We hire recovery equipment to hospitals and to patients at home after knee and hip surgery. We need a knee and hip CPM machine (continuous passive motion): it lies on the bed and slowly bends and straightens a resting leg.

1. It moves a leg of up to 30 kg: thigh 20, lower leg 7.4, foot 2.6.
2. The knee moves from -10 to 125 degrees, and the hip bends with it, at every patient setting.
3. It fits thighs of 370 to 440 mm, hip joint to knee joint, and lower legs of 375 to 450 mm, knee joint to ankle joint.
4. The foot can be set at least 25 degrees toes up, 35 toes down and 25 turned to either side.
5. Speed is adjustable, up to at least 160 degrees a minute at the knee.
6. It serves either leg. One carer changes sides without tools.
7. The patient can stop it by hand at any moment. On a stop or a mains failure the leg stays where it is.
8. It stands on an ordinary mattress. Its rigid parts are at most 450 mm wide and 1,400 mm long at any setting.
9. It weighs 13 kg, because one driver delivers it.
10. It runs on 230 V through a detachable IEC C13 cord, draws about 130 W at rated load, and must pass IEC 60601-1.
11. Between hires we wipe it with disinfectant. Padding and slings come off without tools.
12. It lasts 250,000 strokes with a usual mix of patients. Our units are dropped into vans, set up in a hurry and run for hours unattended, and our own workshop must be able to repair them.
13. We expect to take 600 a year. This is a middle-priced product: cost matters, but a cheap machine that comes back broken costs us more.

The designer's answer:

**Where to push a 30 kg leg**

The hard case is the overstretched knee, not the bent one. I count the leg's weight at the knee. The thigh's 20 kg hangs 104 mm from the knee on a 410 mm thigh and leaves 15 kg there. The lower leg and foot add about 5.5 kg and the frames about 2 kg, so I carry some 220 N.

A motor at the knee is the obvious layout. It would need about 50 N·m at a few degrees a second, so a large reducer would hang beside the patient's knee and have to change sides with the leg. It would also still need a rolling guide for the foot.

I choose a slider-crank. A carriage runs along the bed, a calf frame with struts is the connecting rod, and the thigh frame is the crank about a hinge beside the patient's hip. The motor stays low at the foot end. The price is thrust. At -10 degrees the links are only 14.8 degrees from a straight line, so 220 N at the knee asks 220 / 0.26 = 850 N along the bed. With friction in the guides I estimate 1,100 N, still to be tested.

From pivot to knee the rod is 518 mm. Over all thigh settings and hip heights the pivot travels 699 mm. The base is 930 mm long, 50 mm more than that needs, so a block at the foot end of each rail carries the buffer forward to the end of the track.

**Two screws that cannot skew**

The foot cradle sinks between the rails in deep flexion, so nothing that drives may cross there. A single screw in one rail would drag the other side along: half of 850 N at 292 mm is 124 N·m of racking. I therefore put a Tr12 x 3 screw in each rail and join both by one toothed belt. A belt drive along the rails would be lighter, but it lets go when the power fails and would need a brake. The screw's lead angle of 5.2 degrees is below the 7.6 degrees of friction that 40% efficiency implies, so it should hold; grease and vibration have to be tested.

A 24 V, 90 W brushed motor gives 0.19 N·m at 4.8 A. The belts reduce 90/16 x 30/20 = 8.44 times, to 1.6 N·m. With 40% screw efficiency that is 2π x 1.6 x 0.4 / 0.003 = 1,340 N before belt and bearing losses. I rate it at 1,100 N, and 1,400 N at 6 A. There is almost nothing in hand at rated current. The greatest thrust comes with the nut close to the thrust bearing, so the screw is a short column just then.

The rails are 6063 extrusions, 54 by 46 mm. Each holds the carriage way, the screw and a socket for the hip support. The carriages are milled 6061 on acetal shoes. Each strut's foot is pressed to a 6 mm blade that passes a 9 mm slot under two soft lips.

**A hip hinge on one side only**

A post on the inner side of the thigh would stand in the groin, so the hinge stands on the outer side alone. Its support plugs into either rail. This loads the frame unevenly, so the calf tubes are 20 x 2.4 mm and the struts 20 x 3 mm, in S355.

The support bar is 16 mm wide and 20 mm high, because the thrust acts up to 97 mm over it. Its weakest section is at the release holes. At 1,400 N, with 164 N of weight allowed at the hip, the moments are 165 N·m upright and 21 N·m sideways: 165,000 / 891 + 21,000 / 463 + 9 = 240 MPa. A 16 mm square bar has about half the upright modulus, and would see some 345 MPa from the first moment alone. A tail of tube takes the bar 205 mm into the rail. IEC 60601-1 asks a factor of 2.5 against breaking where loads are accurately known, otherwise 4; S355 gives 470 / 240 = 1.96. As the thrust is an estimate, the bar is cut from S690 plate: it needs more than the bare 2.5 x 240 = 600 MPa tensile strength: weldable S690 has 770, a factor of 3.2. The hip post is S690 as well. At its top setting it bends most at a pin hole 43 mm below the hip pin: 1,400 x 43 / 291 = 207 MPa, about 220 with torsion. S355 would reach a factor of only 2.1, and S690 reaches 3.5. Bar and post both miss 4, so the peak thrust must be measured and held to 1,400 N before release. The strut meets the near calf tube 103 mm off the line from pivot to knee. If that tube takes all the thrust, it sees 1,400 x 103 / 523 = 276 MPa, a factor of 470 / 276 = 1.7 and short of 2.5. How the two calf tubes share the thrust has to be measured. If the near one takes more than 188 / 276 = 68%, both must have a thicker wall or be S690, as the hip support changes sides.

The hip post has three heights, 12 mm apart, since patients sink differently into a mattress.

**Settings that cannot be half locked**

A friction clamp on the thigh could feel tight and slip, so a sprung 7 mm pin drops into holes 10 mm apart, from 330 to 440 mm. The calf slides carry far less and are clamped by two knobs, from 375 to 450 mm. Below 373 mm the calf tubes would run into the heel strap. The foot's weight asks only 26 N x 74 mm = 1.9 N·m at the ankle. A 500 N clamp on a rubber disc gives about 500 x 0.5 x 14 mm = 3.5 N·m a side, so friction is enough there.

To change sides, the carer draws the plunger and lifts out the hip post, releases two spring catches, moves the hip bar and the thigh slide across, lifts the thigh knob and rolls the thigh rod half a turn. The rod has a second row of holes for this.

**Knee, stops and wiring**

The knee has 50 mm aluminium hubs, 10 mm axles and composite bushes. A hardened pin in an arc slot ends each hinge at -13 and 128 degrees, short of the straight line where the linkage would lock. A potentiometer in one hub reads the angle. Without software it limits the motor current and blocks travel past -11.5 and 126.5 degrees. Two limit switches trip 2.5 mm beyond the working track.

The stop key is normally closed. When it opens, or the supply fails, a relay puts 1 ohm across the motor. I estimate a run-on of 1.5 mm at the carriage, to be measured.

The controller has a coiled lead to the housing. The knee lead ends in an M8 connector on the cross plate, and its fixed part runs in an open groove under the rail, away from the screw.

**Processes for 600 a year**

The housing is vacuum-formed ABS, since a moulding tool 356 mm wide would not pay. Frames are sawn and bent tube, welded and chrome-plated for wiping. Sheet parts are laser-cut, and bent where they need it. Pins and hubs are turned. Only the small, detailed controller shells and sensor cap are injection-moulded. Screws, belts, bearings, knobs, the medical power supply and the motor are bought.

**Building and mending it**

The screws, nuts and carriages slide into the rails, which are closed by end caps and a bearing plate. The countershaft and the screws' belt follow, then tray, motor, motor belt and boards. The leg frame is built separately and lowered in. Two pivot pins are screwed in through holes in the rails, so the workshop can lift the frame off again without opening the rails. The holes lie behind the housing, which comes off with four screws once the foot cradle is drawn out of the calf tubes.

**Against the brief**

1. 30 kg leg: to be tested. The drive's rating equals the estimated need.
2. -10 to 125 degrees: missed at some settings. With the foot square to the shin it is met: the cradle's lowest part stays 96 mm up, over 64 mm rails. The thigh's holes end at 440 mm and the calf's travel at 450, the brief's longest legs. With these and the toes down, the controller's pocket comes down almost to a rail. At 125 degrees with the longest leg and the hip raised, the ankle is 192 mm up and the pocket 192 - 124 = 68 mm, only 4 mm over the 64 mm rails. A sagging frame closes that, and it can crush a finger, so the pocket must move from the sole to the housing's foot end. How the thin housing holds it, and how its lead gets there clear of the heel and the carriages, has to be worked out. The foot plate then passes 192 - 90 - 64 = 38 mm over the rails, to be tested under load.
3. Leg sizes: met, 330 to 440 and 375 to 450 mm.
4. Foot: met at the stops, 30 up, 40 down and 30 each way. The soft boot yields before the ends.
5. Speed: met. The slowest place is 125 degrees with the longest thigh and the hip raised: 26 x 249 / (518 x 440 x sin 30.2°) = 0.0565 rad/s, or 194 degrees a minute.
6. Either leg, no tools: met, as catches, plunger and thigh knob work by hand.
7. Stop and hold: to be tested.
8. Size: met, 405 mm wide over the knee sensor's cap and far cover, and about 1,200 mm long at worst, with the longest leg, the toes down and the knee slightly bent. How it stands on a mattress, and how warm it gets with the tray's vents covered, is to be tested.
9. Mass: missed, about 14.8 kg. The base alone is 8.7 kg, the price of two screws and a full-payload frame. A base 50 mm shorter would save only about 0.25 kg. I see no cheap cure: can your driver carry 14.8 kg?
10. Power: to be tested. IEC 60601-1: missed until the gap at the thigh bow and the pocket's place are changed, then to be tested, with the near calf tube checked first. I expect (24 x 4.8 + 1) / 0.9 = 129 W at rated load, if the supply reaches 90%.
11. Cleaning: met for pads and slings. The heel strap's loops are stitched, but slip off once the foot cradle is drawn out. Your disinfectant must be tried on the ABS and acrylic, which alcohol can craze.
12. Life: to be tested. I estimate about 1.1 million strokes with mixed patients, but only 63,000 to 176,000 at the near strut's weld if every stroke takes the heaviest leg to -10 degrees. The makers must still give a life for brushes and lead nuts: 250,000 strokes out and back are 330 km, or 3,500 hours at full speed. Drops into a van need a test too.
13. Cost: not costed.

Two more places need watching in the loaded endurance test. Under the full leg the thigh bow may come within about 3 mm of the far rail, and closer on a soft bed. That can crush a finger, and with the hip low even the empty frame leaves less than 25 mm, so the bow must be reshaped, not only the frame stiffened, to keep 25 mm open there under the full leg. The shape has to be worked out, and may add weight. The mouth of the rail's socket will bed in under the hip bar, so it needs a harder liner, not drawn yet.

The model that follows doesn't yet have the moved pocket or the wider gap at the thigh bow. Both hold up its release, as do the unmeasured peak thrust and the near calf tube's share of it.

design.py (build123d, millimetres) builds the pieces and their assembly, and ends with product, the parts list, where each made piece names the folder of its shop programs. Its other words: bodies: what moves as one, the first standing still; joins: how the copies of a body hold; joints: a tree, each at 0 in the pose drawn; stops: copies that meet at the end of a range; loops: pins that close a linkage; couples: gears, screws, belts and cables; springs: their two ends; cables: drawn only; order: each copy with the way it comes from, and how far; show: about six seconds of the product at work; bends: pressed aside as the other moves; carries: the load of its use; yearly: how many are made in a year; spec: the ratings, loads, sizes and flows of such a product; drives: what moves each axis; tools: tool points with their payload; unit: two parts of one bought reducer or screw; tolerances: datums, sizes and fits that matter, by piece. Part 1 of 5:

FILE: design.py
"""ARTROMOT-K4 knee and hip CPM machine: a slider-crank on twin rails, with a foot cradle and a corded hand controller."""

import functools
import math

from build123d import *


SIDES = (-1, 1)  # near and far
LOW = (Align.CENTER, Align.CENTER, Align.MIN)
HIGH = (Align.CENTER, Align.CENTER, Align.MAX)
CLEAR = {2: 2.4, 3: 3.4, 4: 4.5, 6: 6.6, 8: 8.5}  # clearance holes
TAP_DRILL = {3: 2.5, 4: 3.3, 5: 4.2, 6: 5, 8: 6.8}
LEAD_IN, BEARING_PRESS, BUSH_PRESS, PIN_PRESS = 0.5, 0.01, 0.03, 0.03  # chamfers; interference of the N7 bearing seats, the bushes and the dowel pins


def sin(angle):
    return math.sin(math.radians(angle))


def cos(angle):
    return math.cos(math.radians(angle))


def tan(angle):
    return math.tan(math.radians(angle))


# Linkage
HIP_X, HIP_Z = 1136, 90
THIGH_LENGTH, THIGH_TILT, THIGH_LIMITS = 410, 5.7, (330, 440)
CALF_LENGTH, CALF_TILT, CALF_LIMITS = 450, 14.5, (375, 450)  # a longer setting would bring the foot down on the rails, a shorter one the calf tubes into the heel strap
KNEE_LIMITS, KNEE_STOPS = (-10, 125), (-13, 128)  # the controller's range, and the hard stops in the knee hubs
STRUT_AT, STRUT_ANGLE, PIVOT_Z = 245, 44, 38
FOOT_TILT, FOOT_TILT_LIMITS = 27, (-30, 40)  # toes down is positive
FOOT_TURN, FOOT_TURN_LIMIT = 12, 30
RAIL_Y, THIGH_Y = 146, 172
KNEE_X, KNEE_Z = HIP_X - THIGH_LENGTH * cos(THIGH_TILT), HIP_Z + THIGH_LENGTH * sin(THIGH_TILT)
STRUT_LENGTH = (KNEE_Z + STRUT_AT * sin(CALF_TILT) - PIVOT_Z) / sin(STRUT_ANGLE - CALF_TILT)
PIVOT_X = KNEE_X - STRUT_AT * cos(CALF_TILT) - STRUT_LENGTH * cos(STRUT_ANGLE - CALF_TILT)

# Rails: across the section, positive is away from the machine's middle
FOOT_H, SHEET = 3, 2  # rubber feet; tray, cross plate and motor bracket
DECK_Z = FOOT_H + SHEET
RAIL_START, RAIL_END, RAIL_W, RAIL_TOP, RAIL_ROUND = 62, 923, 54, 51, 16
RAIL_LENGTH = RAIL_END - RAIL_START
WAY_FLOOR, WAY_ROOF, SLOT_W, SLOT_SPAN = 29, 46, 9, (84, 910)
WAY_HALF, WAY_CHANNEL, WAY_LEDGE = 24.5, 12.8, 25
WAY = [(14.5, WAY_ROOF, 1), (14.5, 38.6, 2.5), (WAY_HALF, 38.6, 1), (WAY_HALF, WAY_FLOOR, 1), (1.2, WAY_FLOOR, 2.5), (1.2, WAY_CHANNEL, 1),
       (-23, WAY_CHANNEL, 1), (-23, WAY_LEDGE - 2, 2.5), (-WAY_HALF, WAY_LEDGE, 1), (-WAY_HALF, 38.6, 1), (-14.5, 38.6, 2.5), (-14.5, WAY_ROOF, 1)]  # the carriage's room
WAY_CORNER = [(13.2, 36, 0), (13.2, 48.6, 0.8), (17.8, 46.9, 0.5), (15.3, 45, 1), (15.3, 42, 0), (19, 43, 0), (18, 39.3, 0), (21, 39.3, 1), (22.9, 41.7, 0.5), (WAY_HALF, 38.3, 1), (WAY_HALF, 36, 0)]  # hollowed round an open screw port
STRIP_RELIEF = [(25, 12.5, 0), (25, WAY_FLOOR - 2, 0.8), (21.25, WAY_FLOOR - 2, 0.8), (21.25, 12.5, 0.8)]  # behind the outer strip
FLOOR_RELIEF = [(-13.5, DECK_Z, 0), (-13.5, 10.8, 1), (-5.6, 10.8, 1), (-5.6, DECK_Z, 0)]
SCREW_AT, SCREW_Z = -11, 22
SCREW_Y = RAIL_Y + SCREW_AT
SOCKET_AT, SOCKET_Z, SOCKET_W, SOCKET_H, SOCKET_CORNER = 11, 17, 16.5, 20.5, 2  # way for the hip bar
KNEE_DUCT, SWITCH_DUCT, DUCT_Z, DUCT_D, DUCT_MOUTH = -22.9, -17.3, 8.6, 4, 2.8  # cables are pressed into two open grooves under the rail
PORTS, PORT_DEPTH, PORT_MOUTH = [(-19, 43), (19, 43), (23, 8.8)], 13, 60  # screw ports, open by so many degrees
FLOOR_SCREW_AT, TRAY_SCREWS_X, CROSS_SCREWS_X = -1.6, (90, 260), (748, 806)
DUCT_EXITS, DUCT_HOLE = [(258, SWITCH_DUCT, -1), (272, KNEE_DUCT, -1), (700, KNEE_DUCT, 1)], 5  # slanted notches from the grooves to the inner face
STRIP_Z, STRIP_H, STRIP_PROUD, GROOVE_DEPTH, GROOVE_MOUTH, GROOVE_BACK = 16.5, 9, 1, 2, 6.6, 8
LIP_START, LIP_AT, LIP_T, LIP_ROOT, LIP_KERF, LIP_TOP, LIP_GAP = 76, 9, 2, 3, 3.2, 64, 5.8
STRIP_L, LIP_L, CAP_T = 634, RAIL_END - LIP_START, 7
CROSS_X, CROSS_W = 777, 86
FEET_X, FEET_Y, RAIL_FOOT_X = (30, 230, CROSS_X), 155, 902
CLIP_ON_PLATE, CLIP_REACH, CLIP_T = (779, -68), 13, 1.2  # the clip of the knee lead's socket stands so far inboard that the taut lead passes inside the strut
KNEE_SOCKET, KNEE_NOSE, KNEE_OUTLET = (9, 30), (8, 7), (13, 20)  # IEC 61076-2-104 M8 connector
BUFFER, BUFFER_H, BUFFER_AT, BUFFER_BLOCK = (8, 10), (16.5, 9), (18.5, 34), 49.6  # they stop a shoe before its switch bottoms; at the foot end they stand on blocks
SWITCH_Z, SWITCH_PITCH, SWITCH_REACH, SWITCH_TRAVEL, OVERRUN = 31.8, 6.5, 7.4, 0.7, 2.5  # limit switches, which trip so far beyond the working track
CHANNEL, CHANNEL_W, CHANNEL_DEPTH = [(-21.6, 37.5), (-21.6, 13), (SWITCH_DUCT, DUCT_Z)], 3, 5  # in the near end cap, from the hip switch's pins down to their groove

# Housing
HOUSING_L, HOUSING_W, HOUSING_WALL, HOUSING_DRAFT = 288, 356, 2.6, 3  # the wall is what a 4 mm sheet draws to
SHOULDER_Z, SHOULDER_ROUND, CROWN_Z, END_ROUND = 55.5, 20, 90, 5
HUMP = [(128, 20), (92, 76.5), (55, CROWN_Z)]
SCOOP_X, SCOOP_SLOPE, SCOOP_R = 134, 16.5, 900
LIP_SLOT_W, PANEL_SHOWS, RAIL_GAP, WINDOW_DEPTH = 21, 42.5, 0.5, 9
COVER_SCREW_Y, COVER_SCREW_Z, COVER_SCREW_SEAT = 108, 46, HOUSING_WALL + 0.05
FLANGE_TOP, FLANGE_W, TRAY_W, SHEET_BEND = 50.4, 232, 344, 2
INLET_Y, INLET_Z, INLET_CUT, INLET_OFFSET = -14, 26.5, (47.5, 27.5), 13.5
SOCKET_Y, SOCKET_HOLE = -58, 16.2
CLINCH_HOLE, STUD_HOLE = 4.2, 4

# Drive
MOTOR_PITCH, SCREW_PITCH, BELT_W = 2, 3, 9  # 2MGT and 3MGT belts
BELT_BACK, BELT_LAND, BELT_TOOTH = 0.267, 0.127, 0.383  # shares of the pitch
MOTOR_TEETH, WHEEL_TEETH, PINION_TEETH, SCREW_TEETH = 16, 90, 20, 30
MOTOR_BELT_TEETH, SCREW_BELT_TEETH = 132, 227
PULLEY_HUB, PULLEY_FLANGE, PULLEY_FACE, PULLEY_SPACER = 7.5, 1.2, 10.3, 4
PULLEY_L = PULLEY_HUB + 2 * PULLEY_FLANGE + PULLEY_FACE
PULLEY_MID = PULLEY_HUB + PULLEY_FLANGE + PULLEY_FACE / 2
SCREW_D, SCREW_LEAD, JOURNAL, TIP_JOURNAL, SHAFT_FLAT = 12, 3, 8, 6, 0.5  # Tr12 x 3
BEARING_608, BEARING_686, BEARING_626, THRUST = (8, 12.5, 22, 7), (6, 8.2, 13, 5), (6, 10.2, 19, 6), (8, 16, 5)  # bore, inner ring, outside, width
PLATE_T, PLATE_TOP, PLATE_CROWN = 10, 50, 26  # bearing plate
PLATE_WINDOWS, PLATE_RIM = [(-112, -16), (48, 112)], 8
PLATE_X = RAIL_START - PLATE_T
COUNTER_Y, COUNTER_Z = 10, 55  # countershaft
HOUSE_D, HOUSE_L, HOUSE_FLANGE_D, HOUSE_FLANGE_T, HOUSE_PCD, HOUSE_WAIST = 28, 26, 47, 5, 38, 19
COUNTER_L = HOUSE_L + 2 * (PULLEY_SPACER + PULLEY_L) + 1.6
COUNTER_COLLAR, COUNTER_PLAY, COUNTER_RELIEF = 11, 0.2, (7.6, 1)  # the first bearing is pressed up to a collar; the second stops in the housing, just clear of it
IDLER_Y, IDLER_SLOT_Z, IDLER_SLOT, IDLER_SPACER = 25, 25, 8, 12
SCREW_BELT_X = PLATE_X - PULLEY_SPACER - PULLEY_MID
MOTOR_BELT_X = PLATE_X + HOUSE_L + PULLEY_SPACER + PULLEY_MID
MOTOR_X, MOTOR_Z, MOTOR_D, MOTOR_L, MOTOR_SHAFT, MOTOR_BOSS, MOTOR_PCD = 114, 34, 52, 105, 6, 18, 36
BRACKET_W, BRACKET_TOP, BRACKET_FOOT, BRACKET_STUD = 50, 55, 26, (16, 14)
SUPPLY_AT, SUPPLY, SUPPLY_HOLES = (165, 6), (116, 64, 39), (90, 40)  # screws may enter it by 3
BOARD_AT, BOARD, BOARD_HOLES, BOARD_T, BOARD_CORNER, STANDOFF = (168, -75), (140, 78), (132, 70), 1.6, 2, 8
EARTH_AT = (250, 34)
BOARD_PLUGS = {"supply": (50, 31), "motor": (8, 31), "pulses": (-44, 32), "foot limit": (-6, -32), "hip limit": (12, -32), "knee": (27, -32), "controller": (48, -32)}

# Carriage
CARRIER_BACK, CARRIER_FRONT, CARRIER_W, CARRIER_H, CARRIER_TOP = 48, 16, 27, 14, 6.5  # its top, over the pivot, stays clear of the rail's roof as the shoes wear
FORK_W, FORK_END, FORK_UPPER_END = 9.4, 11.5, 15.5  # over the pivot the fork is longer, for the strut leans back in deep flexion
CAGE_FRONT, CAGE_W, CAGE_TOP, CAGE_LUG = -16.5, 21, -0.5, 8  # four lugs behind the fork take the nut's thrust
SHOE_T, SHOE_PLAY, SHOE_SCREW_Y, SHOE_NOTCH_Z, SHOE_BORE, SHOE_THREAD = 8, 0.3, 9.1, 36.5, 13, 7.5
SHOE_RELIEF = (24, 14, 2.5)  # about the hip bar's way, so that the shoe passes the catch's inner pin
NUT_SQUARE, NUT_L, NUT_PLAY = 16, 18, 0.1
PIVOT_PIN, PIVOT_BUSH, PIVOT_PIN_L, PIVOT_SEAT, PIVOT_KEY = 8, 10, 21, 21.5, 4  # the pin slides in and is screwed up to its shoulder
NUT_MIDDLE = CAGE_FRONT - CAGE_LUG - NUT_PLAY - NUT_L / 2

# Calf frame, from the knee
TUBE_WALL, TUBE_IN_HUB = 1.4, 11
CALF_D, CALF_WALL, CALF_TUBE_L = 20, 2.4, 275  # the hip stands on one side, so one calf tube takes most of the thrust
STRUT_D, STRUT_WALL, BLADE_L, BLADE_NOSE, BLADE_TAPER = 20, 3, 90, 7.5, 10  # the toes of the strut's weld are dressed
BLADE_W, FLARE_L = math.pi * (STRUT_D - STRUT_WALL) / 2 + STRUT_WALL, 1.2 * STRUT_D
BLADE_END, TAPER_END = BLADE_L - BLADE_NOSE, (BLADE_W / 2 * cos(BLADE_TAPER) - BLADE_NOSE) / sin(BLADE_TAPER)
CALF_KNOB_AT, BOSS_D, BOSS_FOOT, BOSS_OUT = 232, 12, 5, 22
CALF_BOW = dict(at=-211, y=RAIL_Y, tube=CALF_D, d=18, wall=1.5, depth=98, slope=56, radius=48)
KNOB_D, KNOB_H, KNOB_STUD, KNOB_TIP, KNOB_BUSH = 30, 13, 20, 5, 10
FLUTE_PITCH, FLUTE_D, FLUTE_DEPTH = 6, 4, 0.6  # round the knobs and grips

# Knee
HUB_D, HUB_INSIDE, HUB_MIDDLE, HUB_OUTSIDE, BUSH_FLANGE = 50, 131, 158, 190, 1
KNEE_PLAY = 0.5  # on each side of each thigh hub, for the widths of the two welded frames
THIGH_HUB_Y = HUB_MIDDLE + KNEE_PLAY + BUSH_FLANGE
CALF_HUB_W, THIGH_HUB_W = HUB_MIDDLE - HUB_INSIDE, HUB_OUTSIDE - THIGH_HUB_Y
BOND_GAP, AXLE_D, AXLE_HEAD, AXLE_HEAD_T, KNEE_BUSH, KNEE_SLEEVE = 0.1, 10, 15, 2, 12, 14  # axle and sleeve are pressed through hub and tube, reamed as one
RECESS_D, RECESS_DEPTH, AXLE_L = 19, 6.5, 56.5
SLEEVE_L, CLIP_AT = THIGH_HUB_W - RECESS_DEPTH, HUB_OUTSIDE - RECESS_DEPTH + BUSH_FLANGE + KNEE_PLAY - HUB_INSIDE
KNEE_PIN, KNEE_PIN_L, KNEE_PIN_OUT, KNEE_PIN_R, KNEE_SLOT_W, KNEE_SLOT_DEPTH = 8, 24, 6, 18.5, 8.3, 5.5  # a pin in an arc slot stops each knee hinge at any thigh length
COVER_T, COVER_SCREW_R, HUB_THREAD = 1.5, 18, 6
SENSOR_D, SENSOR_FLANGE, SENSOR_GROOVE, SENSOR_H, SENSOR_SHAFT, SENSOR_SEAT = 22, 1.5, 19.6, 13, 3, 3.4  # servo-mount potentiometer
SENSOR_NIP = 0.2  # its flange stands proud of the hub, so that the clamp bears on it
DRIVE_PIN, DRIVE_PIN_L, DRIVE_PIN_AT, DRIVE_SLOT, DRIVE_SLOT_DEPTH = 1.5, 8, 2.9, 1.55, 3.2  # a cross pin in its shaft lies in a slot of the axle
CLAMP_SCREW_R, CLAMP_ANGLE, CLAMP_T = 17, 25, 1.5
SENSOR_CAP_H, SENSOR_CAP_WALL, CAP_NOTCH_ANGLE, MOULD_DRAFT = 20, 2.2, 30, 3

# Thigh frame, from the knee
THIGH_D, THIGH_TUBE_L = 20, 205
THIGH_BOW = dict(at=194, y=THIGH_Y, tube=THIGH_D, d=18, wall=1.5, depth=78, slope=33, radius=40)  # its legs pass well inside the rails
BOW_PLATE, BOW_PLATE_AT = (45, 150, 1.5), 180
SLIDE_D, SLIDE_START, BARREL_AT, BARREL_D, BARREL_BELOW, BARREL_ABOVE = 17, 20, 303, 22, 30, 22
SLIDE_END = BARREL_AT + BARREL_D / 2
CATCH_AT, BUTTON_D, BUTTON_H, BUTTON_HOLE, COLLAR_L = 35, 5, 5.5, 5.2, 6  # the collar takes the thrust, the catch only keeps the slide in
ROD_D, ROD_L = 14, 180
SPIGOT_D, SPIGOT_L = 8, 6  # it locates the rod in the eye for welding
INDEX_PITCH, INDEX_D, INDEX_HOLE, INDEX_DEPTH, INDEX_TRAVEL = 10, 7, 7.1, 3, 3.2  # the thigh knob lifts a sprung pin out of a row of holes
INDEX_TIP, INDEX_COLLAR, INDEX_STEM, INDEX_STUD, INDEX_PLAY, INDEX_RELIEF = 4.3, (13, 2), 8, 8, 0.04, 1.5  # heights are from the rod's axis
CHAMBER_Z, BARREL_THREAD, BARREL_CAP_T, BARREL_CAP_GUIDE, SPANNER_HOLES = 11, 16, 3.5, 3, (2.5, 2.5, 8.5)  # the cap is screwed in, and guides the pin's stem
INDEX_SPRING = dict(wire=0.8, outer=10.5, active_coils=3, free_length=16)
TICK_PITCH, TICK_W, TICK_DEPTH, CALF_SCALE = 10, 1, 0.2, (380, 450)  # length scales, read at the ends of the outer tubes
EYE_D, EYE_W, EYE_SEAT = 32, 13.6, 15

# Hip support
HIP_Y = -(RAIL_Y + SOCKET_AT)
HIP_BAR_W, HIP_BAR_H = 16, 20  # the bar stands on edge, for the thrust acts high above it
HIP_BAR_START, RELEASE_X, LOCK_X, RELEASE_D, RELEASE_H, RELEASE_SEAT = 818, 957, 914, 8, 5, 3.5
HIP_BAR_CORNER, CATCH_BORE, CATCH_BORE_L, CATCH_BEND = 2, 12.5, 171, 25  # the bar is solid beyond its catch
HIP_TAIL_L, HIP_TAIL_WALL = 100, 2  # with its tail of tube the bar reaches 205 into the rail, so that the socket bears it on a soft bed too
UPRIGHT, UPRIGHT_WALL, UPRIGHT_FOOT, UPRIGHT_TOP = 20, 2.8, 9, 73  # the bar runs right through the upright, and is welded on both faces
HIP_FOOT_H = SOCKET_Z - HIP_BAR_H / 2  # a rubber foot carries the bar's end on the bed
POST, POST_BELOW, POST_ABOVE, POST_PITCH, POST_HOLES = 14, 62, 10, 12, 3
HIP_PIN, HIP_BUSH, HIP_PIN_HEAD, HIP_PLAY = 10, 12, (14, 2), 0.2  # the pin is pressed right through the post
HIP_DISC = (10.5, 30, 2.5)  # ISO 7093 washer under the pin's head
PLUNGER_Z, PLUNGER_THREAD, PLUNGER_PIN, PLUNGER_BOSS_D, PLUNGER_BOSS = 59, 10, 5, 14, 14.5

# Calf slides and foot cradle, from the ankle
CALF_SLIDE_D, CALF_SLIDE_WALL, CALF_SLIDE_L, CALF_SLIDE_IN_HUB, CALF_SLIDE_FLAT = 15, 2, 270, 15, 0.8
ANKLE_D, ANKLE_W, ANKLE_BORE, GRIP_H, SOLE_GRIP_H = 42, 26, 8.2, 26, 14
HEEL_BAR_AT, HEEL_BAR_D, HEEL_BAR_L, HEEL_LEG_D, HEEL_LEG_TOP, HEEL_LEG_Y = (58, -90), 14, 236, 8, 30, 106
DISC_D, DISC_T, DISC_BORE = 40, 2, 12.5  # friction discs
STOP_PIN, STOP_PIN_R, STOP_PIN_L, STOP_PIN_OUT, STOP_PIN_HOLE = 6, 14, 16, 5.5, 11.5  # pins in arc slots end the foot's tilt
TURN_PIN_R, TURN_PIN_L = 70, 10  # pins that meet the bracket's edge end its turn
FOOT_SHEET, SOLE, FOOT_BRACKET_W, FOOT_BRACKET_BEND = 4, 85, 50, 60  # the wide bends pass inside the rails in deep flexion
ARM_Y = RAIL_Y - ANKLE_W / 2 - DISC_T
FOOT_PLATE_W, TOE, HEEL, HEEL_REST, HEEL_BEND = 112, 222, 62, 5, 32
HOLDER_T, HOLDER_AT, HOLDER_H, HOLDER_PLAY, HOLDER_SCREWS = 1.5, 100, 86, 0.6, (100, 56)
HOLDER_SLIT = 26  # the lead lifts out between the two cheeks

# Hand controller
CASE_W, CASE_L, CASE_T, CASE_CORNER, CASE_EDGE, CASE_WALL = 80, 196, 32, 10, 4.5, 2.2
CASE_RECESS, CASE_LEAD, WELL_FLOOR = (56, 9, 0.9), 7, 2
CASE_SCREWS, CASE_POSTS, KEYBOARD, KEYBOARD_Z = (60, 164), [(0, 3), (-16, 29), (16, 29)], (70, 174), 3.4
LEAD_PLUG_AT = (0, -56)
LEAD_D, GRIP_Y, GRIP_Z, GRIP_GAP, GRIP_PITCH, GRIP_BAR = 4.5, -76, 2.7, 3.6, 14, (21, 7, 2.5)  # a bar on two bosses of the back squeezes the lead on a rib
DISPLAY_Y, DISPLAY, WINDOW, WINDOW_T = 64, (65, 28), (58, 18), 1
KEYS = [(-22.5, 38), (-7.5, 38), (7.5, 38), (22.5, 38), (0, 22), (-15, 8), (15, 8), (-15, -8), (15, -8)]  # four settings, menu, plus, start, minus, stop
KEY, KEYMAT, KEYMAT_T, SWITCH_H = (11, 8), (68, 68, 14), 1.5, 5

# Slings, straps and pads
SLING_T, WEBBING_T, STRAP_LAP = 1, 1.5, 42
BAND_T, BAND_W = 1, 50  # bands of hook tape keep the sling straps from sliding along the tubes, and carry no weight
LOOP_RETURN, LOOP_BEND, LOOP_CLOSURE = 60, 3, 20  # every strap goes round its tube and closes on its own underside; the heel strap is stitched shut over this length
CALF_SLING = dict(span=(-228, -46), y=RAIL_Y, tube=CALF_D + 2 * BAND_T, slope=46, radius=135, free=30, straps=(-175, -98), strap=44)
THIGH_SLING = dict(span=(32, 176), y=THIGH_Y, tube=THIGH_D + 2 * BAND_T, slope=37, radius=190, free=32, straps=(67, 130), strap=42)
SCALLOP, SCALLOP_R = 24, 230  # the calf sling is cut back behind the knee
HEEL_STRAP = dict(y=RAIL_Y, tube=CALF_SLIDE_D, slope=52, radius=130)
HEEL_STRAP_AT, HEEL_STRAP_W = 71, 54
LEG_STRAP_AT, LEG_STRAP_W, LEG_STRAP_T, LEG_STRAP_L, LEG_STRAP_ROOT = -156, 88, 5, 295, 12  # the root is sewn to the sling straps
LEG_STRAP_FOLD, LEG_STRAP_SKEW = (105, 20), 24
FLAP_WAY = [16, (-30, 14), 14, (210, 13), 80]  # with the flap it is 470 long, and 370 go over a stout shin
KNEE_FLAP_R, KNEE_FLAP_ROOT = 23, (-38, 2, 16)  # soft tabs run on from the calf pad's corners over the knee hubs' inner faces
FOOT_STRAP_AT, FOOT_STRAP_W, FOOT_STRAP_WAY = 81, 30, [(64, -SOLE - FOOT_SHEET - WEBBING_T / 2), (144, 0), (173, 40)]  # across, and along the shin
PAD_THIN, PAD_THICK, QUILT_PITCH, QUILT_WAVE = 5, 13, 46, 150  # even quilting without creases
CALF_PAD, THIGH_PAD = ((-236, -241), (-58, -32)), ((32, 32), (160, 134))  # each end, in the middle and at the sides
BOOT = [[(-85, 0, 240), (-85, 42, 242), (-83, 57, 244), (-77, 68, 245)],  # rows from toe to heel: along the shin, across, along the sole
        [(-85, 0, 196), (-85, 62, 198), (-68, 88, 210), (-50, 118, 218)],
        [(-85, 0, 135), (-85, 66, 137), (-50, 112, 153), (-14, 168, 171)],
        [(-85, 0, 72), (-85, 66, 74), (-32, 112, 97), (20, 182, 125)],
        [(-85, 0, 5), (-85, 62, 8), (-18, 96, 48), (45, 171, 92)],
        [(-82, 0, -59), (-80, 56, -55), (-8, 84, 3), (63, 150, 60)],
        [(-28, 0, -62), (-26, 54, -62), (22, 82, -19), (79, 126, 33)],
        [(32, 0, -60), (35, 50, -56), (58, 78, -27), (90, 110, 11)],
        [(100, 0, -42), (101, 45, -34), (100, 76, -21), (98, 96, -5)]]


def outward(side):
    """Turns a piece's z axis away from the machine's middle."""
    return Rot(-90 * side, 0, 0)


def rounded(corners):
    """A face through corners (x, y, radius)."""
    with BuildSketch() as sketch:
        Polygon(*[c[:2] for c in corners], align=None)
        for x, y, radius in corners:
            if radius:
                fillet(sketch.vertices().sort_by_distance((x, y, 0))[0], radius)
    face = sketch.face()
    return face if face.normal_at().Z > 0 else -face


def turned(profile):
    """A body of revolution about z, from (radius, z) corners."""
    with BuildPart() as body:
        with BuildSketch(Plane.XZ):
            Polygon(*profile, align=None)
        revolve(axis=Axis.Z)
    return body.part


def ring(bore, outside, width):
    return turned([(bore / 2, 0), (outside / 2, 0), (outside / 2, width), (bore / 2, width)])


def tube(d, wall, start, end):
    """A round tube along x."""
    with BuildPart() as body:
        with BuildSketch(Plane.YZ.offset(start)):
            Circle(d / 2)
            Circle(d / 2 - wall, mode=Mode.SUBTRACT)
        extrude(amount=end - start)
    return body.part


def drilled(at, along, d, depth):
    """The room of a hole that starts at a point."""
    return Solid.make_cylinder(d / 2, depth, Plane(at, z_dir=along))


def tapped(at, along, d, depth, pilot):
    """The room of a blind thread with its tap drill and point."""
    r = TAP_DRILL[d] / 2
    return Plane(at, z_dir=along) * turned([(0, 0), (d / 2, 0), (d / 2, depth), (r, depth), (r, pilot), (0, pilot + r / tan(70))])


def walk(t, start, heading, steps, side=0):
    """Lines and arcs along a bent sheet, in its middle or on one side. A step is a flat's length or a bend (angle, inside radius)."""
    here, edges = Vector(*start), []
    across = lambda a: Vector(-sin(a), cos(a))
    for step in steps:
        if isinstance(step, tuple):
            angle, r = step[0], math.copysign(step[1] + t / 2, step[0])
            centre = here + across(heading) * r
            edges.append(Edge.make_three_point_arc(*[centre - across(heading + angle * k) * (r - side * t / 2) for k in (0, 0.5, 1)]))
            heading += angle
            here = centre - across(heading) * r
        else:
            there = here + Vector(cos(heading), sin(heading)) * step
            edges.append(Edge.make_line(here + across(heading) * side * t / 2, there + across(heading) * side * t / 2))
            here = there
    return edges


def bent(t, start, heading, steps):
    """The section of a bent sheet."""
    left, right = (walk(t, start, heading, steps, side) for side in (1, -1))
    face = Face(Wire([*left, *right, Edge.make_line(left[0] @ 0, right[0] @ 0), Edge.make_line(left[-1] @ 1, right[-1] @ 1)]))
    return face if face.normal_at().Z > 0 else -face


def folded(t, radius, corners):
    """The section of a sheet whose middle runs through corners."""
    legs = [Vector(*b) - Vector(*a) for a, b in zip(corners, corners[1:])]
    headings = [math.degrees(math.atan2(leg.Y, leg.X)) for leg in legs]
    turns = [0, *((b - a + 180) % 360 - 180 for a, b in zip(headings, headings[1:])), 0]
    steps = []
    for leg, before, after in zip(legs, turns, turns[1:]):
        steps += [leg.length - (radius + t / 2) * (tan(abs(before) / 2) + tan(abs(after) / 2)), (after, radius)]
    return bent(t, corners[0], headings[0], steps[:-1])


def solve(gap, low, high):
    """Where gap changes its sign between low and high."""
    for _ in range(50):
        middle = (low + high) / 2
        low, high = (middle, high) if (gap(middle) > 0) == (gap(low) > 0) else (low, middle)
    return low


def pitch_radius(teeth, pitch):
    return teeth * pitch / (2 * math.pi)


def belt_way(wheels):
    """A belt's pitch line anticlockwise round wheels (y, z, radius; negative on the belt's back): for each, the heading that it arrives with, its wrap and the run to the next."""
    runs = []
    for a, b in zip(wheels, wheels[1:] + wheels[:1]):
        run = math.sqrt(math.dist(a[:2], b[:2]) ** 2 - (b[2] - a[2]) ** 2)
        runs.append((math.atan2(b[1] - a[1], b[0] - a[0]) - math.atan2(b[2] - a[2], run), run))
    return [(runs[k - 1][0], math.copysign(math.copysign(1, w[2]) * (runs[k][0] - runs[k - 1][0]) % math.tau, w[2]), runs[k][1]) for k, w in enumerate(wheels)]


def belt_length(wheels):
    return sum(wrap * w[2] + run for w, (_, wrap, run) in zip(wheels, belt_way(wheels)))


def belt_point(wheels, s, out=0):
    """The point that lies s along the belt, and so far outside its pitch line."""
    s %= belt_length(wheels)
    for (y, z, r), (heading, wrap, run) in zip(wheels, belt_way(wheels)):
        arc = min(s, wrap * r)
        if s <= wrap * r + run + 1e-9:
            heading += arc / r
            return y + (r + out) * math.sin(heading) + (s - arc) * math.cos(heading), z - (r + out) * math.cos(heading) + (s - arc) * math.sin(heading)
        s -= wrap * r + run


def first_tooth(wheels, pitch):
    """How far along the belt its first tooth lies: in the top groove of the first wheel."""
    return (math.pi - belt_way(wheels)[0][0]) * wheels[0][2] % pitch


def groove_angle(wheels, pitch, k):
    """The angle at which wheel k has a groove under a tooth of the belt."""
    way = belt_way(wheels)
    before = sum(wrap * w[2] + run for w, (_, wrap, run) in list(zip(wheels, way))[:k])
    return math.degrees(way[k][0] - math.pi / 2 + (first_tooth(wheels, pitch) - before) % pitch / wheels[k][2])


def motor_wheels(y):
    return [(COUNTER_Y, COUNTER_Z, pitch_radius(WHEEL_TEETH, MOTOR_PITCH)), (y, MOTOR_Z, pitch_radius(MOTOR_TEETH, MOTOR_PITCH))]


def screw_wheels(idler_z):
    screws = [(s * SCREW_Y, SCREW_Z, pitch_radius(SCREW_TEETH, SCREW_PITCH)) for s in SIDES]
    return [(COUNTER_Y, COUNTER_Z, pitch_radius(PINION_TEETH, SCREW_PITCH)), *screws, (IDLER_Y, idler_z, -BEARING_626[2] / 2 - BELT_BACK * SCREW_PITCH)]


MOTOR_Y = solve(lambda y: belt_length(motor_wheels(y)) - MOTOR_BELT_TEETH * MOTOR_PITCH, 60, 110)
IDLER_Z = solve(lambda z: belt_length(screw_wheels(z)) - SCREW_BELT_TEETH * SCREW_PITCH, 20, 42)
MOTOR_WHEELS, SCREW_WHEELS = motor_wheels(MOTOR_Y), screw_wheels(IDLER_Z)


def linkage(knee, thigh, lift=0):
    """For a knee angle, a thigh length and a lift of the hip: how far the carriage has run, and how far the thigh has risen."""
    rod, height = math.hypot(KNEE_X - PIVOT_X, KNEE_Z - PIVOT_Z), HIP_Z + lift - PIVOT_Z
    spread = 180 - math.degrees(math.atan2(KNEE_Z - PIVOT_Z, KNEE_X - PIVOT_X)) - CALF_TILT - knee
    span = math.sqrt(rod**2 + thigh**2 - 2 * rod * thigh * cos(spread))
    run = math.sqrt(span**2 - height**2)
    rise = math.acos((span**2 + thigh**2 - rod**2) / (2 * span * thigh)) - math.atan2(height, run)
    return HIP_X - run - PIVOT_X, math.degrees(rise) - THIGH_TILT


# The track takes the knee's whole range at every thigh length and hip height; beyond each end of it a shoe of the near carriage presses a limit switch.
THIGH_LENGTHS = range(THIGH_LIMITS[0], THIGH_LIMITS[1] + 1, INDEX_PITCH)
TRACK = [linkage(knee, thigh, k * POST_PITCH)[0] for knee in KNEE_LIMITS for thigh in THIGH_LENGTHS for k in range(POST_HOLES)]
STROKE = [round(min(TRACK) - OVERRUN, 1), round(max(TRACK) + OVERRUN, 1)]
SHOES_X = (PIVOT_X - CARRIER_BACK - SHOE_T / 2, PIVOT_X + CARRIER_FRONT + SHOE_T / 2)
SWITCH_X = [round(x + run + end * (SHOE_T / 2 + SWITCH_REACH - SWITCH_TRAVEL), 1) for x, run, end in zip(SHOES_X, STROKE, SIDES)]
SWITCH_HOLE_X = SWITCH_X[0] - 6.5


def wall_plane(end):
    """The inside of the housing's foot wall (-1) or hip wall (1); z points out of it, y upward."""
    x = HOUSING_L / 2 + end * (HOUSING_L / 2 - HOUSING_WALL)
    return Plane((x, 0, FOOT_H), x_dir=(0, end, 0), z_dir=(end * cos(HOUSING_DRAFT), 0, sin(HOUSING_DRAFT)))


def on_wall(end, y, z, out=0):
    return wall_plane(end).location * Pos(end * y, z - FOOT_H, out)


def grid_places(at, pitches):
    return [(at[0] + i * pitches[0] / 2, at[1] + j * pitches[1] / 2) for i in SIDES for j in SIDES]


BRACKET_STUDS = [(MOTOR_X - BRACKET_STUD[0], MOTOR_Y + s * BRACKET_STUD[1]) for s in SIDES]
CLIP_STUD = (CLIP_ON_PLATE[0], CLIP_ON_PLATE[1] - CLIP_REACH)
HOUSE_SCREWS = [(HOUSE_PCD / 2 * cos(a), HOUSE_PCD / 2 * sin(a)) for a in (90, 210, 330)]
COVER_SCREWS = [(end, s * COVER_SCREW_Y) for end in SIDES for s in SIDES]


# Housing and chassis

@functools.cache
def housing_body(inset):
    """The housing's outside, or with an inset the room in it. It runs on below its rim."""
    lean, below = tan(HOUSING_DRAFT), FOOT_H - 8
    with BuildPart() as hump:
        with BuildSketch(Plane.YZ.offset(-10)) as section:
            Polygon(*HUMP, *[(-y, z) for y, z in reversed(HUMP)], align=None)
            fillet(section.vertices().filter_by(lambda v: v.Y > SHOULDER_Z), 18)
            if inset:
                offset(amount=-inset)
        extrude(amount=HOUSING_L + 30)
        with Locations(Location((SCOOP_X, 0, CROWN_Z), (0, SCOOP_SLOPE, 0)) * Location((0, 0, SCOOP_R), (0, 90, 0))):  # room for the heel
            Cylinder(SCOOP_R + inset, 800, mode=Mode.SUBTRACT)
        scoop = hump.faces().filter_by(GeomType.CYLINDER).sort_by(SortBy.AREA)[-1]
        fillet(scoop.edges().filter_by(lambda e: e.center().X < HOUSING_L + 19), 12 - inset)
    top = SHOULDER_Z - inset
    half = lambda z: HOUSING_W / 2 - inset - (z - FOOT_H) * lean
    wall = lambda z: inset + (z - FOOT_H) * lean
    with BuildPart() as body:
        with BuildSketch(Plane.YZ.offset(-10)) as section:
            Polygon((half(below), below), (half(top), top), (-half(top), top), (-half(below), below), align=None)
            fillet(section.vertices().group_by(Axis.Y)[-1], SHOULDER_ROUND - inset)
        extrude(amount=HOUSING_L + 20)
        add(hump.part)
        with BuildSketch(Plane.XZ):
            Polygon((wall(below), below), (HOUSING_L - wall(below), below), (HOUSING_L - wall(100), 100), (wall(100), 100), align=None)
        extrude(amount=HOUSING_W, both=True, mode=Mode.INTERSECT)
        level = body.edges().filter_by(lambda e: abs(e.bounding_box().min.Z - top) + e.bounding_box().size.Z < 0.02)
        fillet(level.filter_by(lambda e: abs(e.center().Y) < RAIL_Y - 20 and 10 < e.center().X < HOUSING_L - wall(top) - 0.3), 4 + inset)
        ends = body.faces().filter_by(GeomType.PLANE).filter_by(lambda f: abs(f.normal_at().X) > 0.99)
        fillet([e for f in ends for e in f.edges() if e.center().Z > 0], END_ROUND - inset)
    return body.part


def housing_window():
    """The opening in the hip wall for the rails and the connector panel."""
    with BuildSketch() as window:
        with Locations(*[(s * RAIL_Y, 0) for s in SIDES]):
            RectangleRounded(RAIL_W + 2 * RAIL_GAP, 2 * (RAIL_TOP + RAIL_GAP), RAIL_ROUND + RAIL_GAP)
        Rectangle(2 * RAIL_Y, 2 * PANEL_SHOWS)
    return window.sketch


def lip_slots():
    with BuildSketch(Plane.XY.offset(RAIL_TOP - 2)) as slots:
        with Locations(*[(HOUSING_L, s * RAIL_Y) for s in SIDES]):
            RectangleRounded(2 * (HOUSING_L - LIP_START + 1.5), LIP_SLOT_W, 3)
    return slots.sketch


def make_housing_cover():
    with BuildPart() as cover:
        add(housing_body(0))
        add(housing_body(HOUSING_WALL), mode=Mode.SUBTRACT)
        split(bisect_by=Plane.XY.offset(FOOT_H))
        with BuildSketch(Plane.YZ.offset(HOUSING_L - WINDOW_DEPTH)):
            add(housing_window())
        extrude(amount=12, mode=Mode.SUBTRACT)
        extrude(lip_slots(), amount=10, mode=Mode.SUBTRACT)
        with Locations(*[on_wall(end, y, COVER_SCREW_Z) for end, y in COVER_SCREWS]):
            Cylinder(CLEAR[3] / 2, 8, mode=Mode.SUBTRACT)
    return cover.part


def make_chassis_tray():
    inside = lambda z: HOUSING_WALL + SHEET / 2 + (z - FOOT_H) * tan(HOUSING_DRAFT)
    middle = FOOT_H + SHEET / 2
    with BuildPart() as tray:
        with BuildSketch(Plane.XZ):
            add(folded(SHEET, SHEET_BEND, [(inside(FLANGE_TOP), FLANGE_TOP), (inside(middle), middle), (HOUSING_L - inside(middle), middle), (HOUSING_L - inside(FLANGE_TOP), FLANGE_TOP)]))
        extrude(amount=FLANGE_W / 2, both=True)
        with BuildSketch(Plane.XY.offset(FOOT_H)):
            with Locations((HOUSING_L / 2, 0)):
                RectangleRounded(HOUSING_L - 20, TRAY_W, 6)
        extrude(amount=SHEET)
        with BuildSketch():
            with Locations(*[(x, s * (RAIL_Y + FLOOR_SCREW_AT)) for x in TRAY_SCREWS_X for s in SIDES]):
                Circle(CLEAR[4] / 2)
            with Locations(*grid_places(SUPPLY_AT, SUPPLY_HOLES)):
                Circle(CLEAR[3] / 2)
            with Locations(*grid_places(BOARD_AT, BOARD_HOLES)):
                Circle(CLINCH_HOLE / 2)
            with Locations(*BRACKET_STUDS, EARTH_AT):
                Circle(STUD_HOLE / 2)
            with Locations((MOTOR_X + MOTOR_L / 2, MOTOR_Y), (MOTOR_BELT_X - 14, -40)):  # vents
                with GridLocations(7, 0, 5, 1):
                    SlotOverall(36, 2.5, rotation=90)
        extrude(amount=DECK_Z, mode=Mode.SUBTRACT)
        with Locations(*[on_wall(end, y, COVER_SCREW_Z) for end, y in COVER_SCREWS]):
            Cylinder(CLINCH_HOLE / 2, 6, mode=Mode.SUBTRACT)
        with Locations(on_wall(1, INLET_Y, INLET_Z)):  # IEC 60320 C14 inlet with switch
            Box(*INLET_CUT, 6, mode=Mode.SUBTRACT)
        with Locations(on_wall(1, SOCKET_Y, INLET_Z)):  # GX16 socket
            Cylinder(SOCKET_HOLE / 2, 6, mode=Mode.SUBTRACT)
    return tray.part


def make_cross_plate():
    with BuildPart() as plate:
        with BuildSketch():
            RectangleRounded(CROSS_W, TRAY_W, 4)
            with Locations(*[(x - CROSS_X, s * (RAIL_Y + FLOOR_SCREW_AT)) for x in CROSS_SCREWS_X for s in SIDES]):
                Circle(CLEAR[4] / 2, mode=Mode.SUBTRACT)
            with Locations((CLIP_STUD[0] - CROSS_X, CLIP_STUD[1])):
                Circle(STUD_HOLE / 2, mode=Mode.SUBTRACT)
        extrude(amount=SHEET)
    return plate.part

def rail_outline():
    return rounded([(RAIL_W / 2, DECK_Z, 1.5), (RAIL_W / 2, RAIL_TOP, RAIL_ROUND), (-RAIL_W / 2, RAIL_TOP, RAIL_ROUND), (-RAIL_W / 2, DECK_Z, 1.5)])


@functools.cache
def rail_section(side):
    """One extrusion serves both rails: the near one lies end for end."""
    with BuildSketch() as section:
        add(rail_outline())
        for room in (WAY, *[[(s * y, z, r) for y, z, r in WAY_CORNER] for s in SIDES], STRIP_RELIEF, FLOOR_RELIEF):
            add(rounded(room), mode=Mode.SUBTRACT)
        with Locations((0, RAIL_TOP)):
            with Locations((-LIP_AT, 0), (LIP_AT, 0)):
                Polygon((-LIP_T / 2, 0), (-LIP_ROOT / 2, -LIP_KERF), (LIP_ROOT / 2, -LIP_KERF), (LIP_T / 2, 0), align=None, mode=Mode.SUBTRACT)
        with Locations((SOCKET_AT, SOCKET_Z)):
            RectangleRounded(SOCKET_W, SOCKET_H, SOCKET_CORNER, mode=Mode.SUBTRACT)
        with Locations((KNEE_DUCT, DUCT_Z), (SWITCH_DUCT, DUCT_Z)):
            Circle(DUCT_D / 2, mode=Mode.SUBTRACT)
            Rectangle(DUCT_MOUTH, DUCT_Z, align=(Align.CENTER, Align.MAX), mode=Mode.SUBTRACT)
        with Locations(*PORTS):
            Circle(TAP_DRILL[4] / 2, mode=Mode.SUBTRACT)
        y, z = PORTS[2]
        add(rounded([(y, z, 0), *[(y + s * z * tan(PORT_MOUTH / 2), 0, 0) for s in SIDES]]), mode=Mode.SUBTRACT)
        for s in SIDES:  # dovetail grooves for the side strips
            mouth, back = s * RAIL_W / 2, s * (RAIL_W / 2 - GROOVE_DEPTH)
            add(rounded([(mouth, STRIP_Z - GROOVE_MOUTH / 2, 0), (mouth, STRIP_Z + GROOVE_MOUTH / 2, 0), (back, STRIP_Z + GROOVE_BACK / 2, 0), (back, STRIP_Z - GROOVE_BACK / 2, 0)]), mode=Mode.SUBTRACT)
    return section.face() if side > 0 else section.face().rotate(Axis.Y, 180)


def rail_holes(side):
    """Cross holes: where each starts, its way, diameter and depth. The near rail also carries the switches."""
    outer, inner, inward, out = side * RAIL_W / 2, -side * RAIL_W / 2, (0, -side, 0), (0, side, 0)
    holes = [((PIVOT_X - RAIL_START, outer, PIVOT_Z), inward, PIVOT_PIN + 1, 14),  # the pivot pin goes in and out here
             ((LOCK_X - RAIL_START, outer - side * GROOVE_DEPTH, SOCKET_Z), inward, BUTTON_HOLE, 26)]  # both pins of the hip catch
    if side < 0:
        holes += [((x - RAIL_START, inner, SWITCH_Z + s * SWITCH_PITCH / 2), out, CLEAR[2], 4) for x in SWITCH_X for s in SIDES]
        holes += [((SWITCH_HOLE_X - RAIL_START, inner, SWITCH_Z), out, DUCT_HOLE, 4)]
    return holes


# Notches in the near rail's underside: their two ends and their top
RAIL_NOTCHES = [((x - RAIL_START + slant * 16, 16 - duct), (x - RAIL_START, -duct), DUCT_Z + DUCT_D / 2 + 0.2) for x, duct, slant in DUCT_EXITS]


def rail_floor_threads(side):
    return [(x - RAIL_START, side * FLOOR_SCREW_AT, DECK_Z) for x in TRAY_SCREWS_X + CROSS_SCREWS_X]


def rail_slot():
    with BuildSketch(Plane.XY.offset(RAIL_TOP)) as slot:
        with Locations((sum(SLOT_SPAN) / 2 - RAIL_START, 0)):
            SlotOverall(SLOT_SPAN[1] - SLOT_SPAN[0], SLOT_W)
    return slot.sketch


def rail(side):
    with BuildPart() as body:
        extrude(Plane.YZ * rail_section(side), amount=RAIL_LENGTH, dir=(1, 0, 0))
        extrude(rail_slot(), amount=WAY_ROOF - RAIL_TOP - 1, mode=Mode.SUBTRACT)
        add([drilled((x, side * y, z), (way, 0, 0), 4, PORT_DEPTH) for x, way in ((0, 1), (RAIL_LENGTH, -1)) for y, z in PORTS], mode=Mode.SUBTRACT)
        add([drilled(at, (0, 0, 1), 4, 10) for at in rail_floor_threads(side)], mode=Mode.SUBTRACT)
        add([drilled(*hole) for hole in rail_holes(side)], mode=Mode.SUBTRACT)
        for start, end, top in RAIL_NOTCHES if side < 0 else ():
            with BuildSketch():
                SlotCenterPoint((Vector(start) + Vector(end)) / 2, end, DUCT_HOLE)
            extrude(amount=top, mode=Mode.SUBTRACT)
    return body.part


def make_near_rail():
    return rail(-1)


def make_far_rail():
    return rail(1)


def strip_section():
    mouth, back, half = GROOVE_MOUTH / 2, GROOVE_BACK / 2, STRIP_H / 2
    return rounded([(-GROOVE_DEPTH, -back, 0), (0, -mouth, 0), (0, -half, 0), (STRIP_PROUD, -half, 0.8), (STRIP_PROUD, half, 0.8), (0, half, 0), (0, mouth, 0), (-GROOVE_DEPTH, back, 0)])


def make_side_strip():
    with BuildPart() as strip:
        with BuildSketch(Plane.YZ):
            add(strip_section())
        extrude(amount=STRIP_L / 2, both=True)
    return strip.part


def lip_section():
    inner, outer, top = LIP_AT - LIP_T / 2, LIP_AT + LIP_T / 2, LIP_TOP - RAIL_TOP
    return rounded([(inner, 0, 0), (LIP_AT - LIP_ROOT / 2, -LIP_KERF, 0), (LIP_AT + LIP_ROOT / 2, -LIP_KERF, 0), (outer, 0, 0), (outer, 4, 4), (LIP_GAP / 2 + 1, top, 0), (LIP_GAP / 2, top, 0), (LIP_GAP / 2, top - 1.5, 0), (inner, 3.2, 2)])


def make_slot_lip():
    with BuildPart() as lip:
        with BuildSketch(Plane.YZ):
            add(lip_section())
        extrude(amount=LIP_L / 2, both=True)
    return lip.part


def end_cap_socket(side):
    with BuildSketch() as socket:
        with Locations((side * SOCKET_AT, SOCKET_Z)):
            RectangleRounded(SOCKET_W + 0.2, SOCKET_H + 0.2, 2.4)
    return socket.sketch


def end_cap(side):
    with BuildPart() as cap:
        with BuildSketch(Plane.YZ):
            add(rail_outline())
            with Locations(*[(side * y, z) for y, z in PORTS]):
                Circle(CLEAR[4] / 2, mode=Mode.SUBTRACT)
            add(end_cap_socket(side), mode=Mode.SUBTRACT)
        extrude(amount=CAP_T)
        seat = (0, side * SCREW_AT, SCREW_Z)
        add(drilled(seat, (1, 0, 0), BEARING_686[2] - BEARING_PRESS, BEARING_686[3]), mode=Mode.SUBTRACT)
        add(drilled(seat, (1, 0, 0), BEARING_686[1] + 2, BEARING_686[3] + 0.7), mode=Mode.SUBTRACT)
        for start, end in zip(CHANNEL, CHANNEL[1:]) if side < 0 else ():
            with BuildSketch(Plane.YZ):
                SlotCenterPoint((side * (start[0] + end[0]) / 2, (start[1] + end[1]) / 2), (side * end[0], end[1]), CHANNEL_W)
            extrude(amount=CHANNEL_DEPTH, mode=Mode.SUBTRACT)
    return cap.part


def make_near_end_cap():
    return end_cap(-1)


def make_far_end_cap():
    return end_cap(1)


def bearing_plate_outline():
    half, rise = RAIL_Y + RAIL_W / 2, COUNTER_Z + PLATE_CROWN
    with BuildSketch() as outline:
        add(rounded([(half, DECK_Z, 1.5), (half, PLATE_TOP, RAIL_ROUND), (COUNTER_Y + 42, PLATE_TOP, 8), (COUNTER_Y + 16, rise, 16),
                     (COUNTER_Y - 16, rise, 16), (COUNTER_Y - 42, PLATE_TOP, 8), (-half, PLATE_TOP, RAIL_ROUND), (-half, DECK_Z, 1.5)]))
        for start, end in PLATE_WINDOWS:
            with Locations(((start + end) / 2, (DECK_Z + PLATE_TOP) / 2)):
                RectangleRounded(end - start, PLATE_TOP - DECK_Z - 2 * PLATE_RIM, 8, mode=Mode.SUBTRACT)
    return outline.sketch


def make_bearing_plate():
    with BuildPart() as plate:
        with BuildSketch(Plane.YZ):
            add(bearing_plate_outline())
            with Locations(*[(s * (RAIL_Y + y), z) for s in SIDES for y, z in PORTS]):
                Circle(CLEAR[4] / 2, mode=Mode.SUBTRACT)
            with Locations((COUNTER_Y, COUNTER_Z)):
                Circle(HOUSE_D / 2, mode=Mode.SUBTRACT)
                with Locations(*HOUSE_SCREWS):
                    Circle(2, mode=Mode.SUBTRACT)
            with Locations((IDLER_Y, IDLER_SLOT_Z)):
                SlotCenterToCenter(IDLER_SLOT, CLEAR[6], rotation=90, mode=Mode.SUBTRACT)
        extrude(amount=PLATE_T)
        for d, depth in ((BEARING_608[2] - BEARING_PRESS, BEARING_608[3]), (BEARING_608[1] + 3.5, BEARING_608[3] + 0.5), (JOURNAL + 2, PLATE_T)):
            add([drilled((0, s * SCREW_Y, SCREW_Z), (1, 0, 0), d, depth) for s in SIDES], mode=Mode.SUBTRACT)
    return plate.part


HOUSE_OUTSIDE = [(HOUSE_D / 2 - 0.01 - LEAD_IN, 0), (HOUSE_D / 2 - 0.01, LEAD_IN), (HOUSE_D / 2 - 0.01, PLATE_T), (HOUSE_FLANGE_D / 2, PLATE_T),
                 (HOUSE_FLANGE_D / 2, PLATE_T + HOUSE_FLANGE_T), (HOUSE_D / 2, PLATE_T + HOUSE_FLANGE_T), (HOUSE_D / 2, HOUSE_L - LEAD_IN), (HOUSE_D / 2 - LEAD_IN, HOUSE_L)]
HOUSE_SEAT = [(BEARING_608[2] / 2 + LEAD_IN, 0), ((BEARING_608[2] - BEARING_PRESS) / 2, LEAD_IN), ((BEARING_608[2] - BEARING_PRESS) / 2, BEARING_608[3]), (HOUSE_WAIST / 2, BEARING_608[3])]


def make_countershaft_housing():
    with BuildPart() as housing:
        add(turned(HOUSE_OUTSIDE + [(r, HOUSE_L - z) for r, z in HOUSE_SEAT] + HOUSE_SEAT[::-1]))
        with Locations(*[(x, y, PLATE_T + HOUSE_FLANGE_T) for x, y in HOUSE_SCREWS]):
            Hole(CLEAR[4] / 2, HOUSE_FLANGE_T)
    return housing.part


COUNTER_FLATS = [COUNTER_L / 2 + s * (HOUSE_L / 2 + PULLEY_SPACER + PULLEY_HUB / 2) for s in SIDES]
COUNTER_D = JOURNAL + 0.005  # k5
COUNTER_SHOULDER = (COUNTER_L - HOUSE_L + COUNTER_PLAY) / 2 + BEARING_608[3]
COUNTER_END = [(JOURNAL / 2 - LEAD_IN, 0), (COUNTER_D / 2, LEAD_IN), (COUNTER_D / 2, COUNTER_SHOULDER), (COUNTER_COLLAR / 2, COUNTER_SHOULDER)]


def make_countershaft():
    """Both ends are alike, so it goes in either way round."""
    relief_d, relief_w = COUNTER_RELIEF
    with BuildPart() as shaft:
        add(turned([(0, 0), *COUNTER_END, *[(r, COUNTER_L - z) for r, z in COUNTER_END[::-1]], (0, COUNTER_L)]))
        add([Pos(0, 0, z) * ring(relief_d, COUNTER_COLLAR, relief_w) for z in (COUNTER_SHOULDER - relief_w, COUNTER_L - COUNTER_SHOULDER)], mode=Mode.SUBTRACT)
        with Locations(*[(JOURNAL / 2, 0, z) for z in COUNTER_FLATS]):
            Box(2 * SHAFT_FLAT, JOURNAL, 6, mode=Mode.SUBTRACT)
    return shaft.part


def make_motor_bracket():
    with BuildPart() as bracket:
        with BuildSketch(Plane.XZ):
            add(folded(SHEET, SHEET_BEND, [(-BRACKET_FOOT, SHEET / 2), (-SHEET / 2, SHEET / 2), (-SHEET / 2, BRACKET_TOP - DECK_Z)]))
        extrude(amount=BRACKET_W / 2, both=True)
        fillet(bracket.edges().filter_by(Axis.X).group_by(Axis.Z)[-1], 13)
        with BuildSketch(Plane.YZ):
            with Locations((0, MOTOR_Z - DECK_Z)):
                Circle(MOTOR_BOSS / 2 + 0.15)
                with PolarLocations(MOTOR_PCD / 2, 4, 45):
                    Circle(CLEAR[4] / 2)
        extrude(amount=-SHEET, mode=Mode.SUBTRACT)
        with BuildSketch():  # the slots tension the motor belt
            with Locations(*[(-BRACKET_STUD[0], s * BRACKET_STUD[1]) for s in SIDES]):
                SlotCenterToCenter(5, CLEAR[4], rotation=90)
        extrude(amount=SHEET, mode=Mode.SUBTRACT)
    return bracket.part


def bare_board(size, holes):
    with BuildPart() as board:
        with BuildSketch():
            RectangleRounded(*size, BOARD_CORNER)
            with GridLocations(*holes, 2, 2):
                Circle(1.6, mode=Mode.SUBTRACT)
        extrude(amount=BOARD_T)
    return board.part


def make_main_board():
    return bare_board(BOARD, BOARD_HOLES)


# Carriage

def carrier_outline(side):
    """The body, with a wing over the lead screw."""
    half, wing = side * CARRIER_W / 2, side * (SCREW_AT - CAGE_W / 2)
    return rounded([(-CARRIER_BACK, half, 0), (-CARRIER_BACK, wing, 0), (CAGE_FRONT, wing, 0), (CAGE_FRONT, -half, 7), (CARRIER_FRONT, -half, 0), (CARRIER_FRONT, half, 0)])


def carrier_fork(end):
    return Pos((CARRIER_FRONT + 4 - end) / 2, 0) * SlotCenterToCenter(CARRIER_FRONT + 4 + end, FORK_W)


CARRIER_BOTTOM, CAGE_FLOOR = CARRIER_TOP - CARRIER_H, SCREW_Z - NUT_SQUARE / 2 - PIVOT_Z
CARRIER_THREADS = [((x, s * SHOE_SCREW_Y, 0), (way, 0, 0), 4, SHOE_THREAD, SHOE_THREAD + 2.5) for x, way in ((-CARRIER_BACK, 1), (CARRIER_FRONT, -1)) for s in SIDES]

PIVOT_HOLE = [(0, 0), (PIVOT_PIN / 2 + LEAD_IN, 0), (PIVOT_PIN / 2, LEAD_IN), (PIVOT_PIN / 2, PIVOT_SEAT), (3, PIVOT_SEAT), (3, CARRIER_W), (0, CARRIER_W)]


def carrier(side):
    fork, upper_fork = carrier_fork(FORK_END), carrier_fork(FORK_UPPER_END)
    with BuildPart() as body:
        with BuildSketch(Plane.XY.offset(CARRIER_BOTTOM)):
            add(carrier_outline(side))
        extrude(amount=CARRIER_H)
        with Locations((0, -side * CARRIER_W, CAGE_TOP)):
            Box(2 * CARRIER_BACK, CARRIER_W, CARRIER_H, align=LOW, mode=Mode.SUBTRACT)
        with BuildSketch(Plane.XY.offset(CAGE_FLOOR)):
            with Locations(((CAGE_FRONT - CARRIER_BACK) / 2, side * SCREW_AT)):
                Rectangle(CAGE_FRONT + CARRIER_BACK, CAGE_W)
                Rectangle(2 * CARRIER_BACK, SHOE_BORE, mode=Mode.SUBTRACT)
            with Locations((NUT_MIDDLE, side * SCREW_AT)):
                Rectangle(NUT_L + 2 * NUT_PLAY, CAGE_W, mode=Mode.SUBTRACT)
        extrude(amount=CARRIER_BOTTOM - CAGE_FLOOR)
        extrude(fork, amount=CARRIER_BOTTOM, mode=Mode.SUBTRACT)
        extrude(upper_fork, amount=CARRIER_TOP, mode=Mode.SUBTRACT)
        add(Plane((0, side * CARRIER_W / 2, 0), z_dir=(0, -side, 0)) * turned(PIVOT_HOLE), mode=Mode.SUBTRACT)
        add([tapped(*thread) for thread in CARRIER_THREADS], mode=Mode.SUBTRACT)
    return body.part


def make_near_carrier():
    return carrier(-1)


def make_far_carrier():
    return carrier(1)


PIVOT_STUD, PIVOT_RELIEF, PIVOT_KEY_DEPTH = CARRIER_W - PIVOT_SEAT, 1.5, 4
PIVOT_PROFILE = [(2.4, -PIVOT_STUD), (3, 0.6 - PIVOT_STUD), (3, -PIVOT_RELIEF), (2.3, -PIVOT_RELIEF), (2.3, 0), (PIVOT_PIN / 2 - 0.02 - LEAD_IN, 0), (PIVOT_PIN / 2 - 0.02, LEAD_IN), (PIVOT_PIN / 2 - 0.02, PIVOT_PIN_L)]


def make_pivot_pin():
    """Its shoulder lies on z = 0, its M6 stud below."""
    with BuildPart() as pin:
        add(turned([(0, -PIVOT_STUD), *PIVOT_PROFILE, (0, PIVOT_PIN_L)]))
        add(drilled((0, 0, PIVOT_PIN_L), (0, 0, -1), PIVOT_KEY, PIVOT_KEY_DEPTH + 1.5), mode=Mode.SUBTRACT)
        add(hexagon(PIVOT_KEY, PIVOT_PIN_L - PIVOT_KEY_DEPTH, PIVOT_KEY_DEPTH), mode=Mode.SUBTRACT)
    return pin.part


def make_guide_shoe():
    with BuildPart() as shoe:
        with BuildSketch():
            add(rounded(WAY))
            offset(amount=-SHOE_PLAY)
            with Locations((0, WAY_ROOF)):  # the strut's blade leans through here
                SlotCenterToCenter(2 * (WAY_ROOF - SHOE_NOTCH_Z), SLOT_W, rotation=90, mode=Mode.SUBTRACT)
            with Locations((SCREW_AT, SCREW_Z)):
                Circle(SHOE_BORE / 2, mode=Mode.SUBTRACT)
            with Locations((SOCKET_AT, SOCKET_Z)):
                RectangleRounded(*SHOE_RELIEF, mode=Mode.SUBTRACT)
            with Locations(*[(s * SHOE_SCREW_Y, PIVOT_Z) for s in SIDES]):
                Circle(CLEAR[4] / 2, mode=Mode.SUBTRACT)
        extrude(amount=SHOE_T / 2, both=True)
    return shoe.part


# Calf frame

def make_calf_tube():
    with BuildPart() as body:
        add(tube(CALF_D, CALF_WALL, -CALF_TUBE_L, TUBE_IN_HUB))
        add(drilled((0, 0, -CALF_D / 2), (0, 0, 1), AXLE_D, CALF_D), mode=Mode.SUBTRACT)
        add(drilled((-CALF_KNOB_AT, 0, 0), (0, 0, 1), CLEAR[6], CALF_D), mode=Mode.SUBTRACT)
    return body.part


STRUT_STOCK = STRUT_LENGTH - 3
STRUT_NOTCH = ((STRUT_LENGTH - 30 * cos(STRUT_ANGLE), 30 * sin(STRUT_ANGLE), 0), (cos(STRUT_ANGLE), -sin(STRUT_ANGLE), 0), CALF_D, 50)
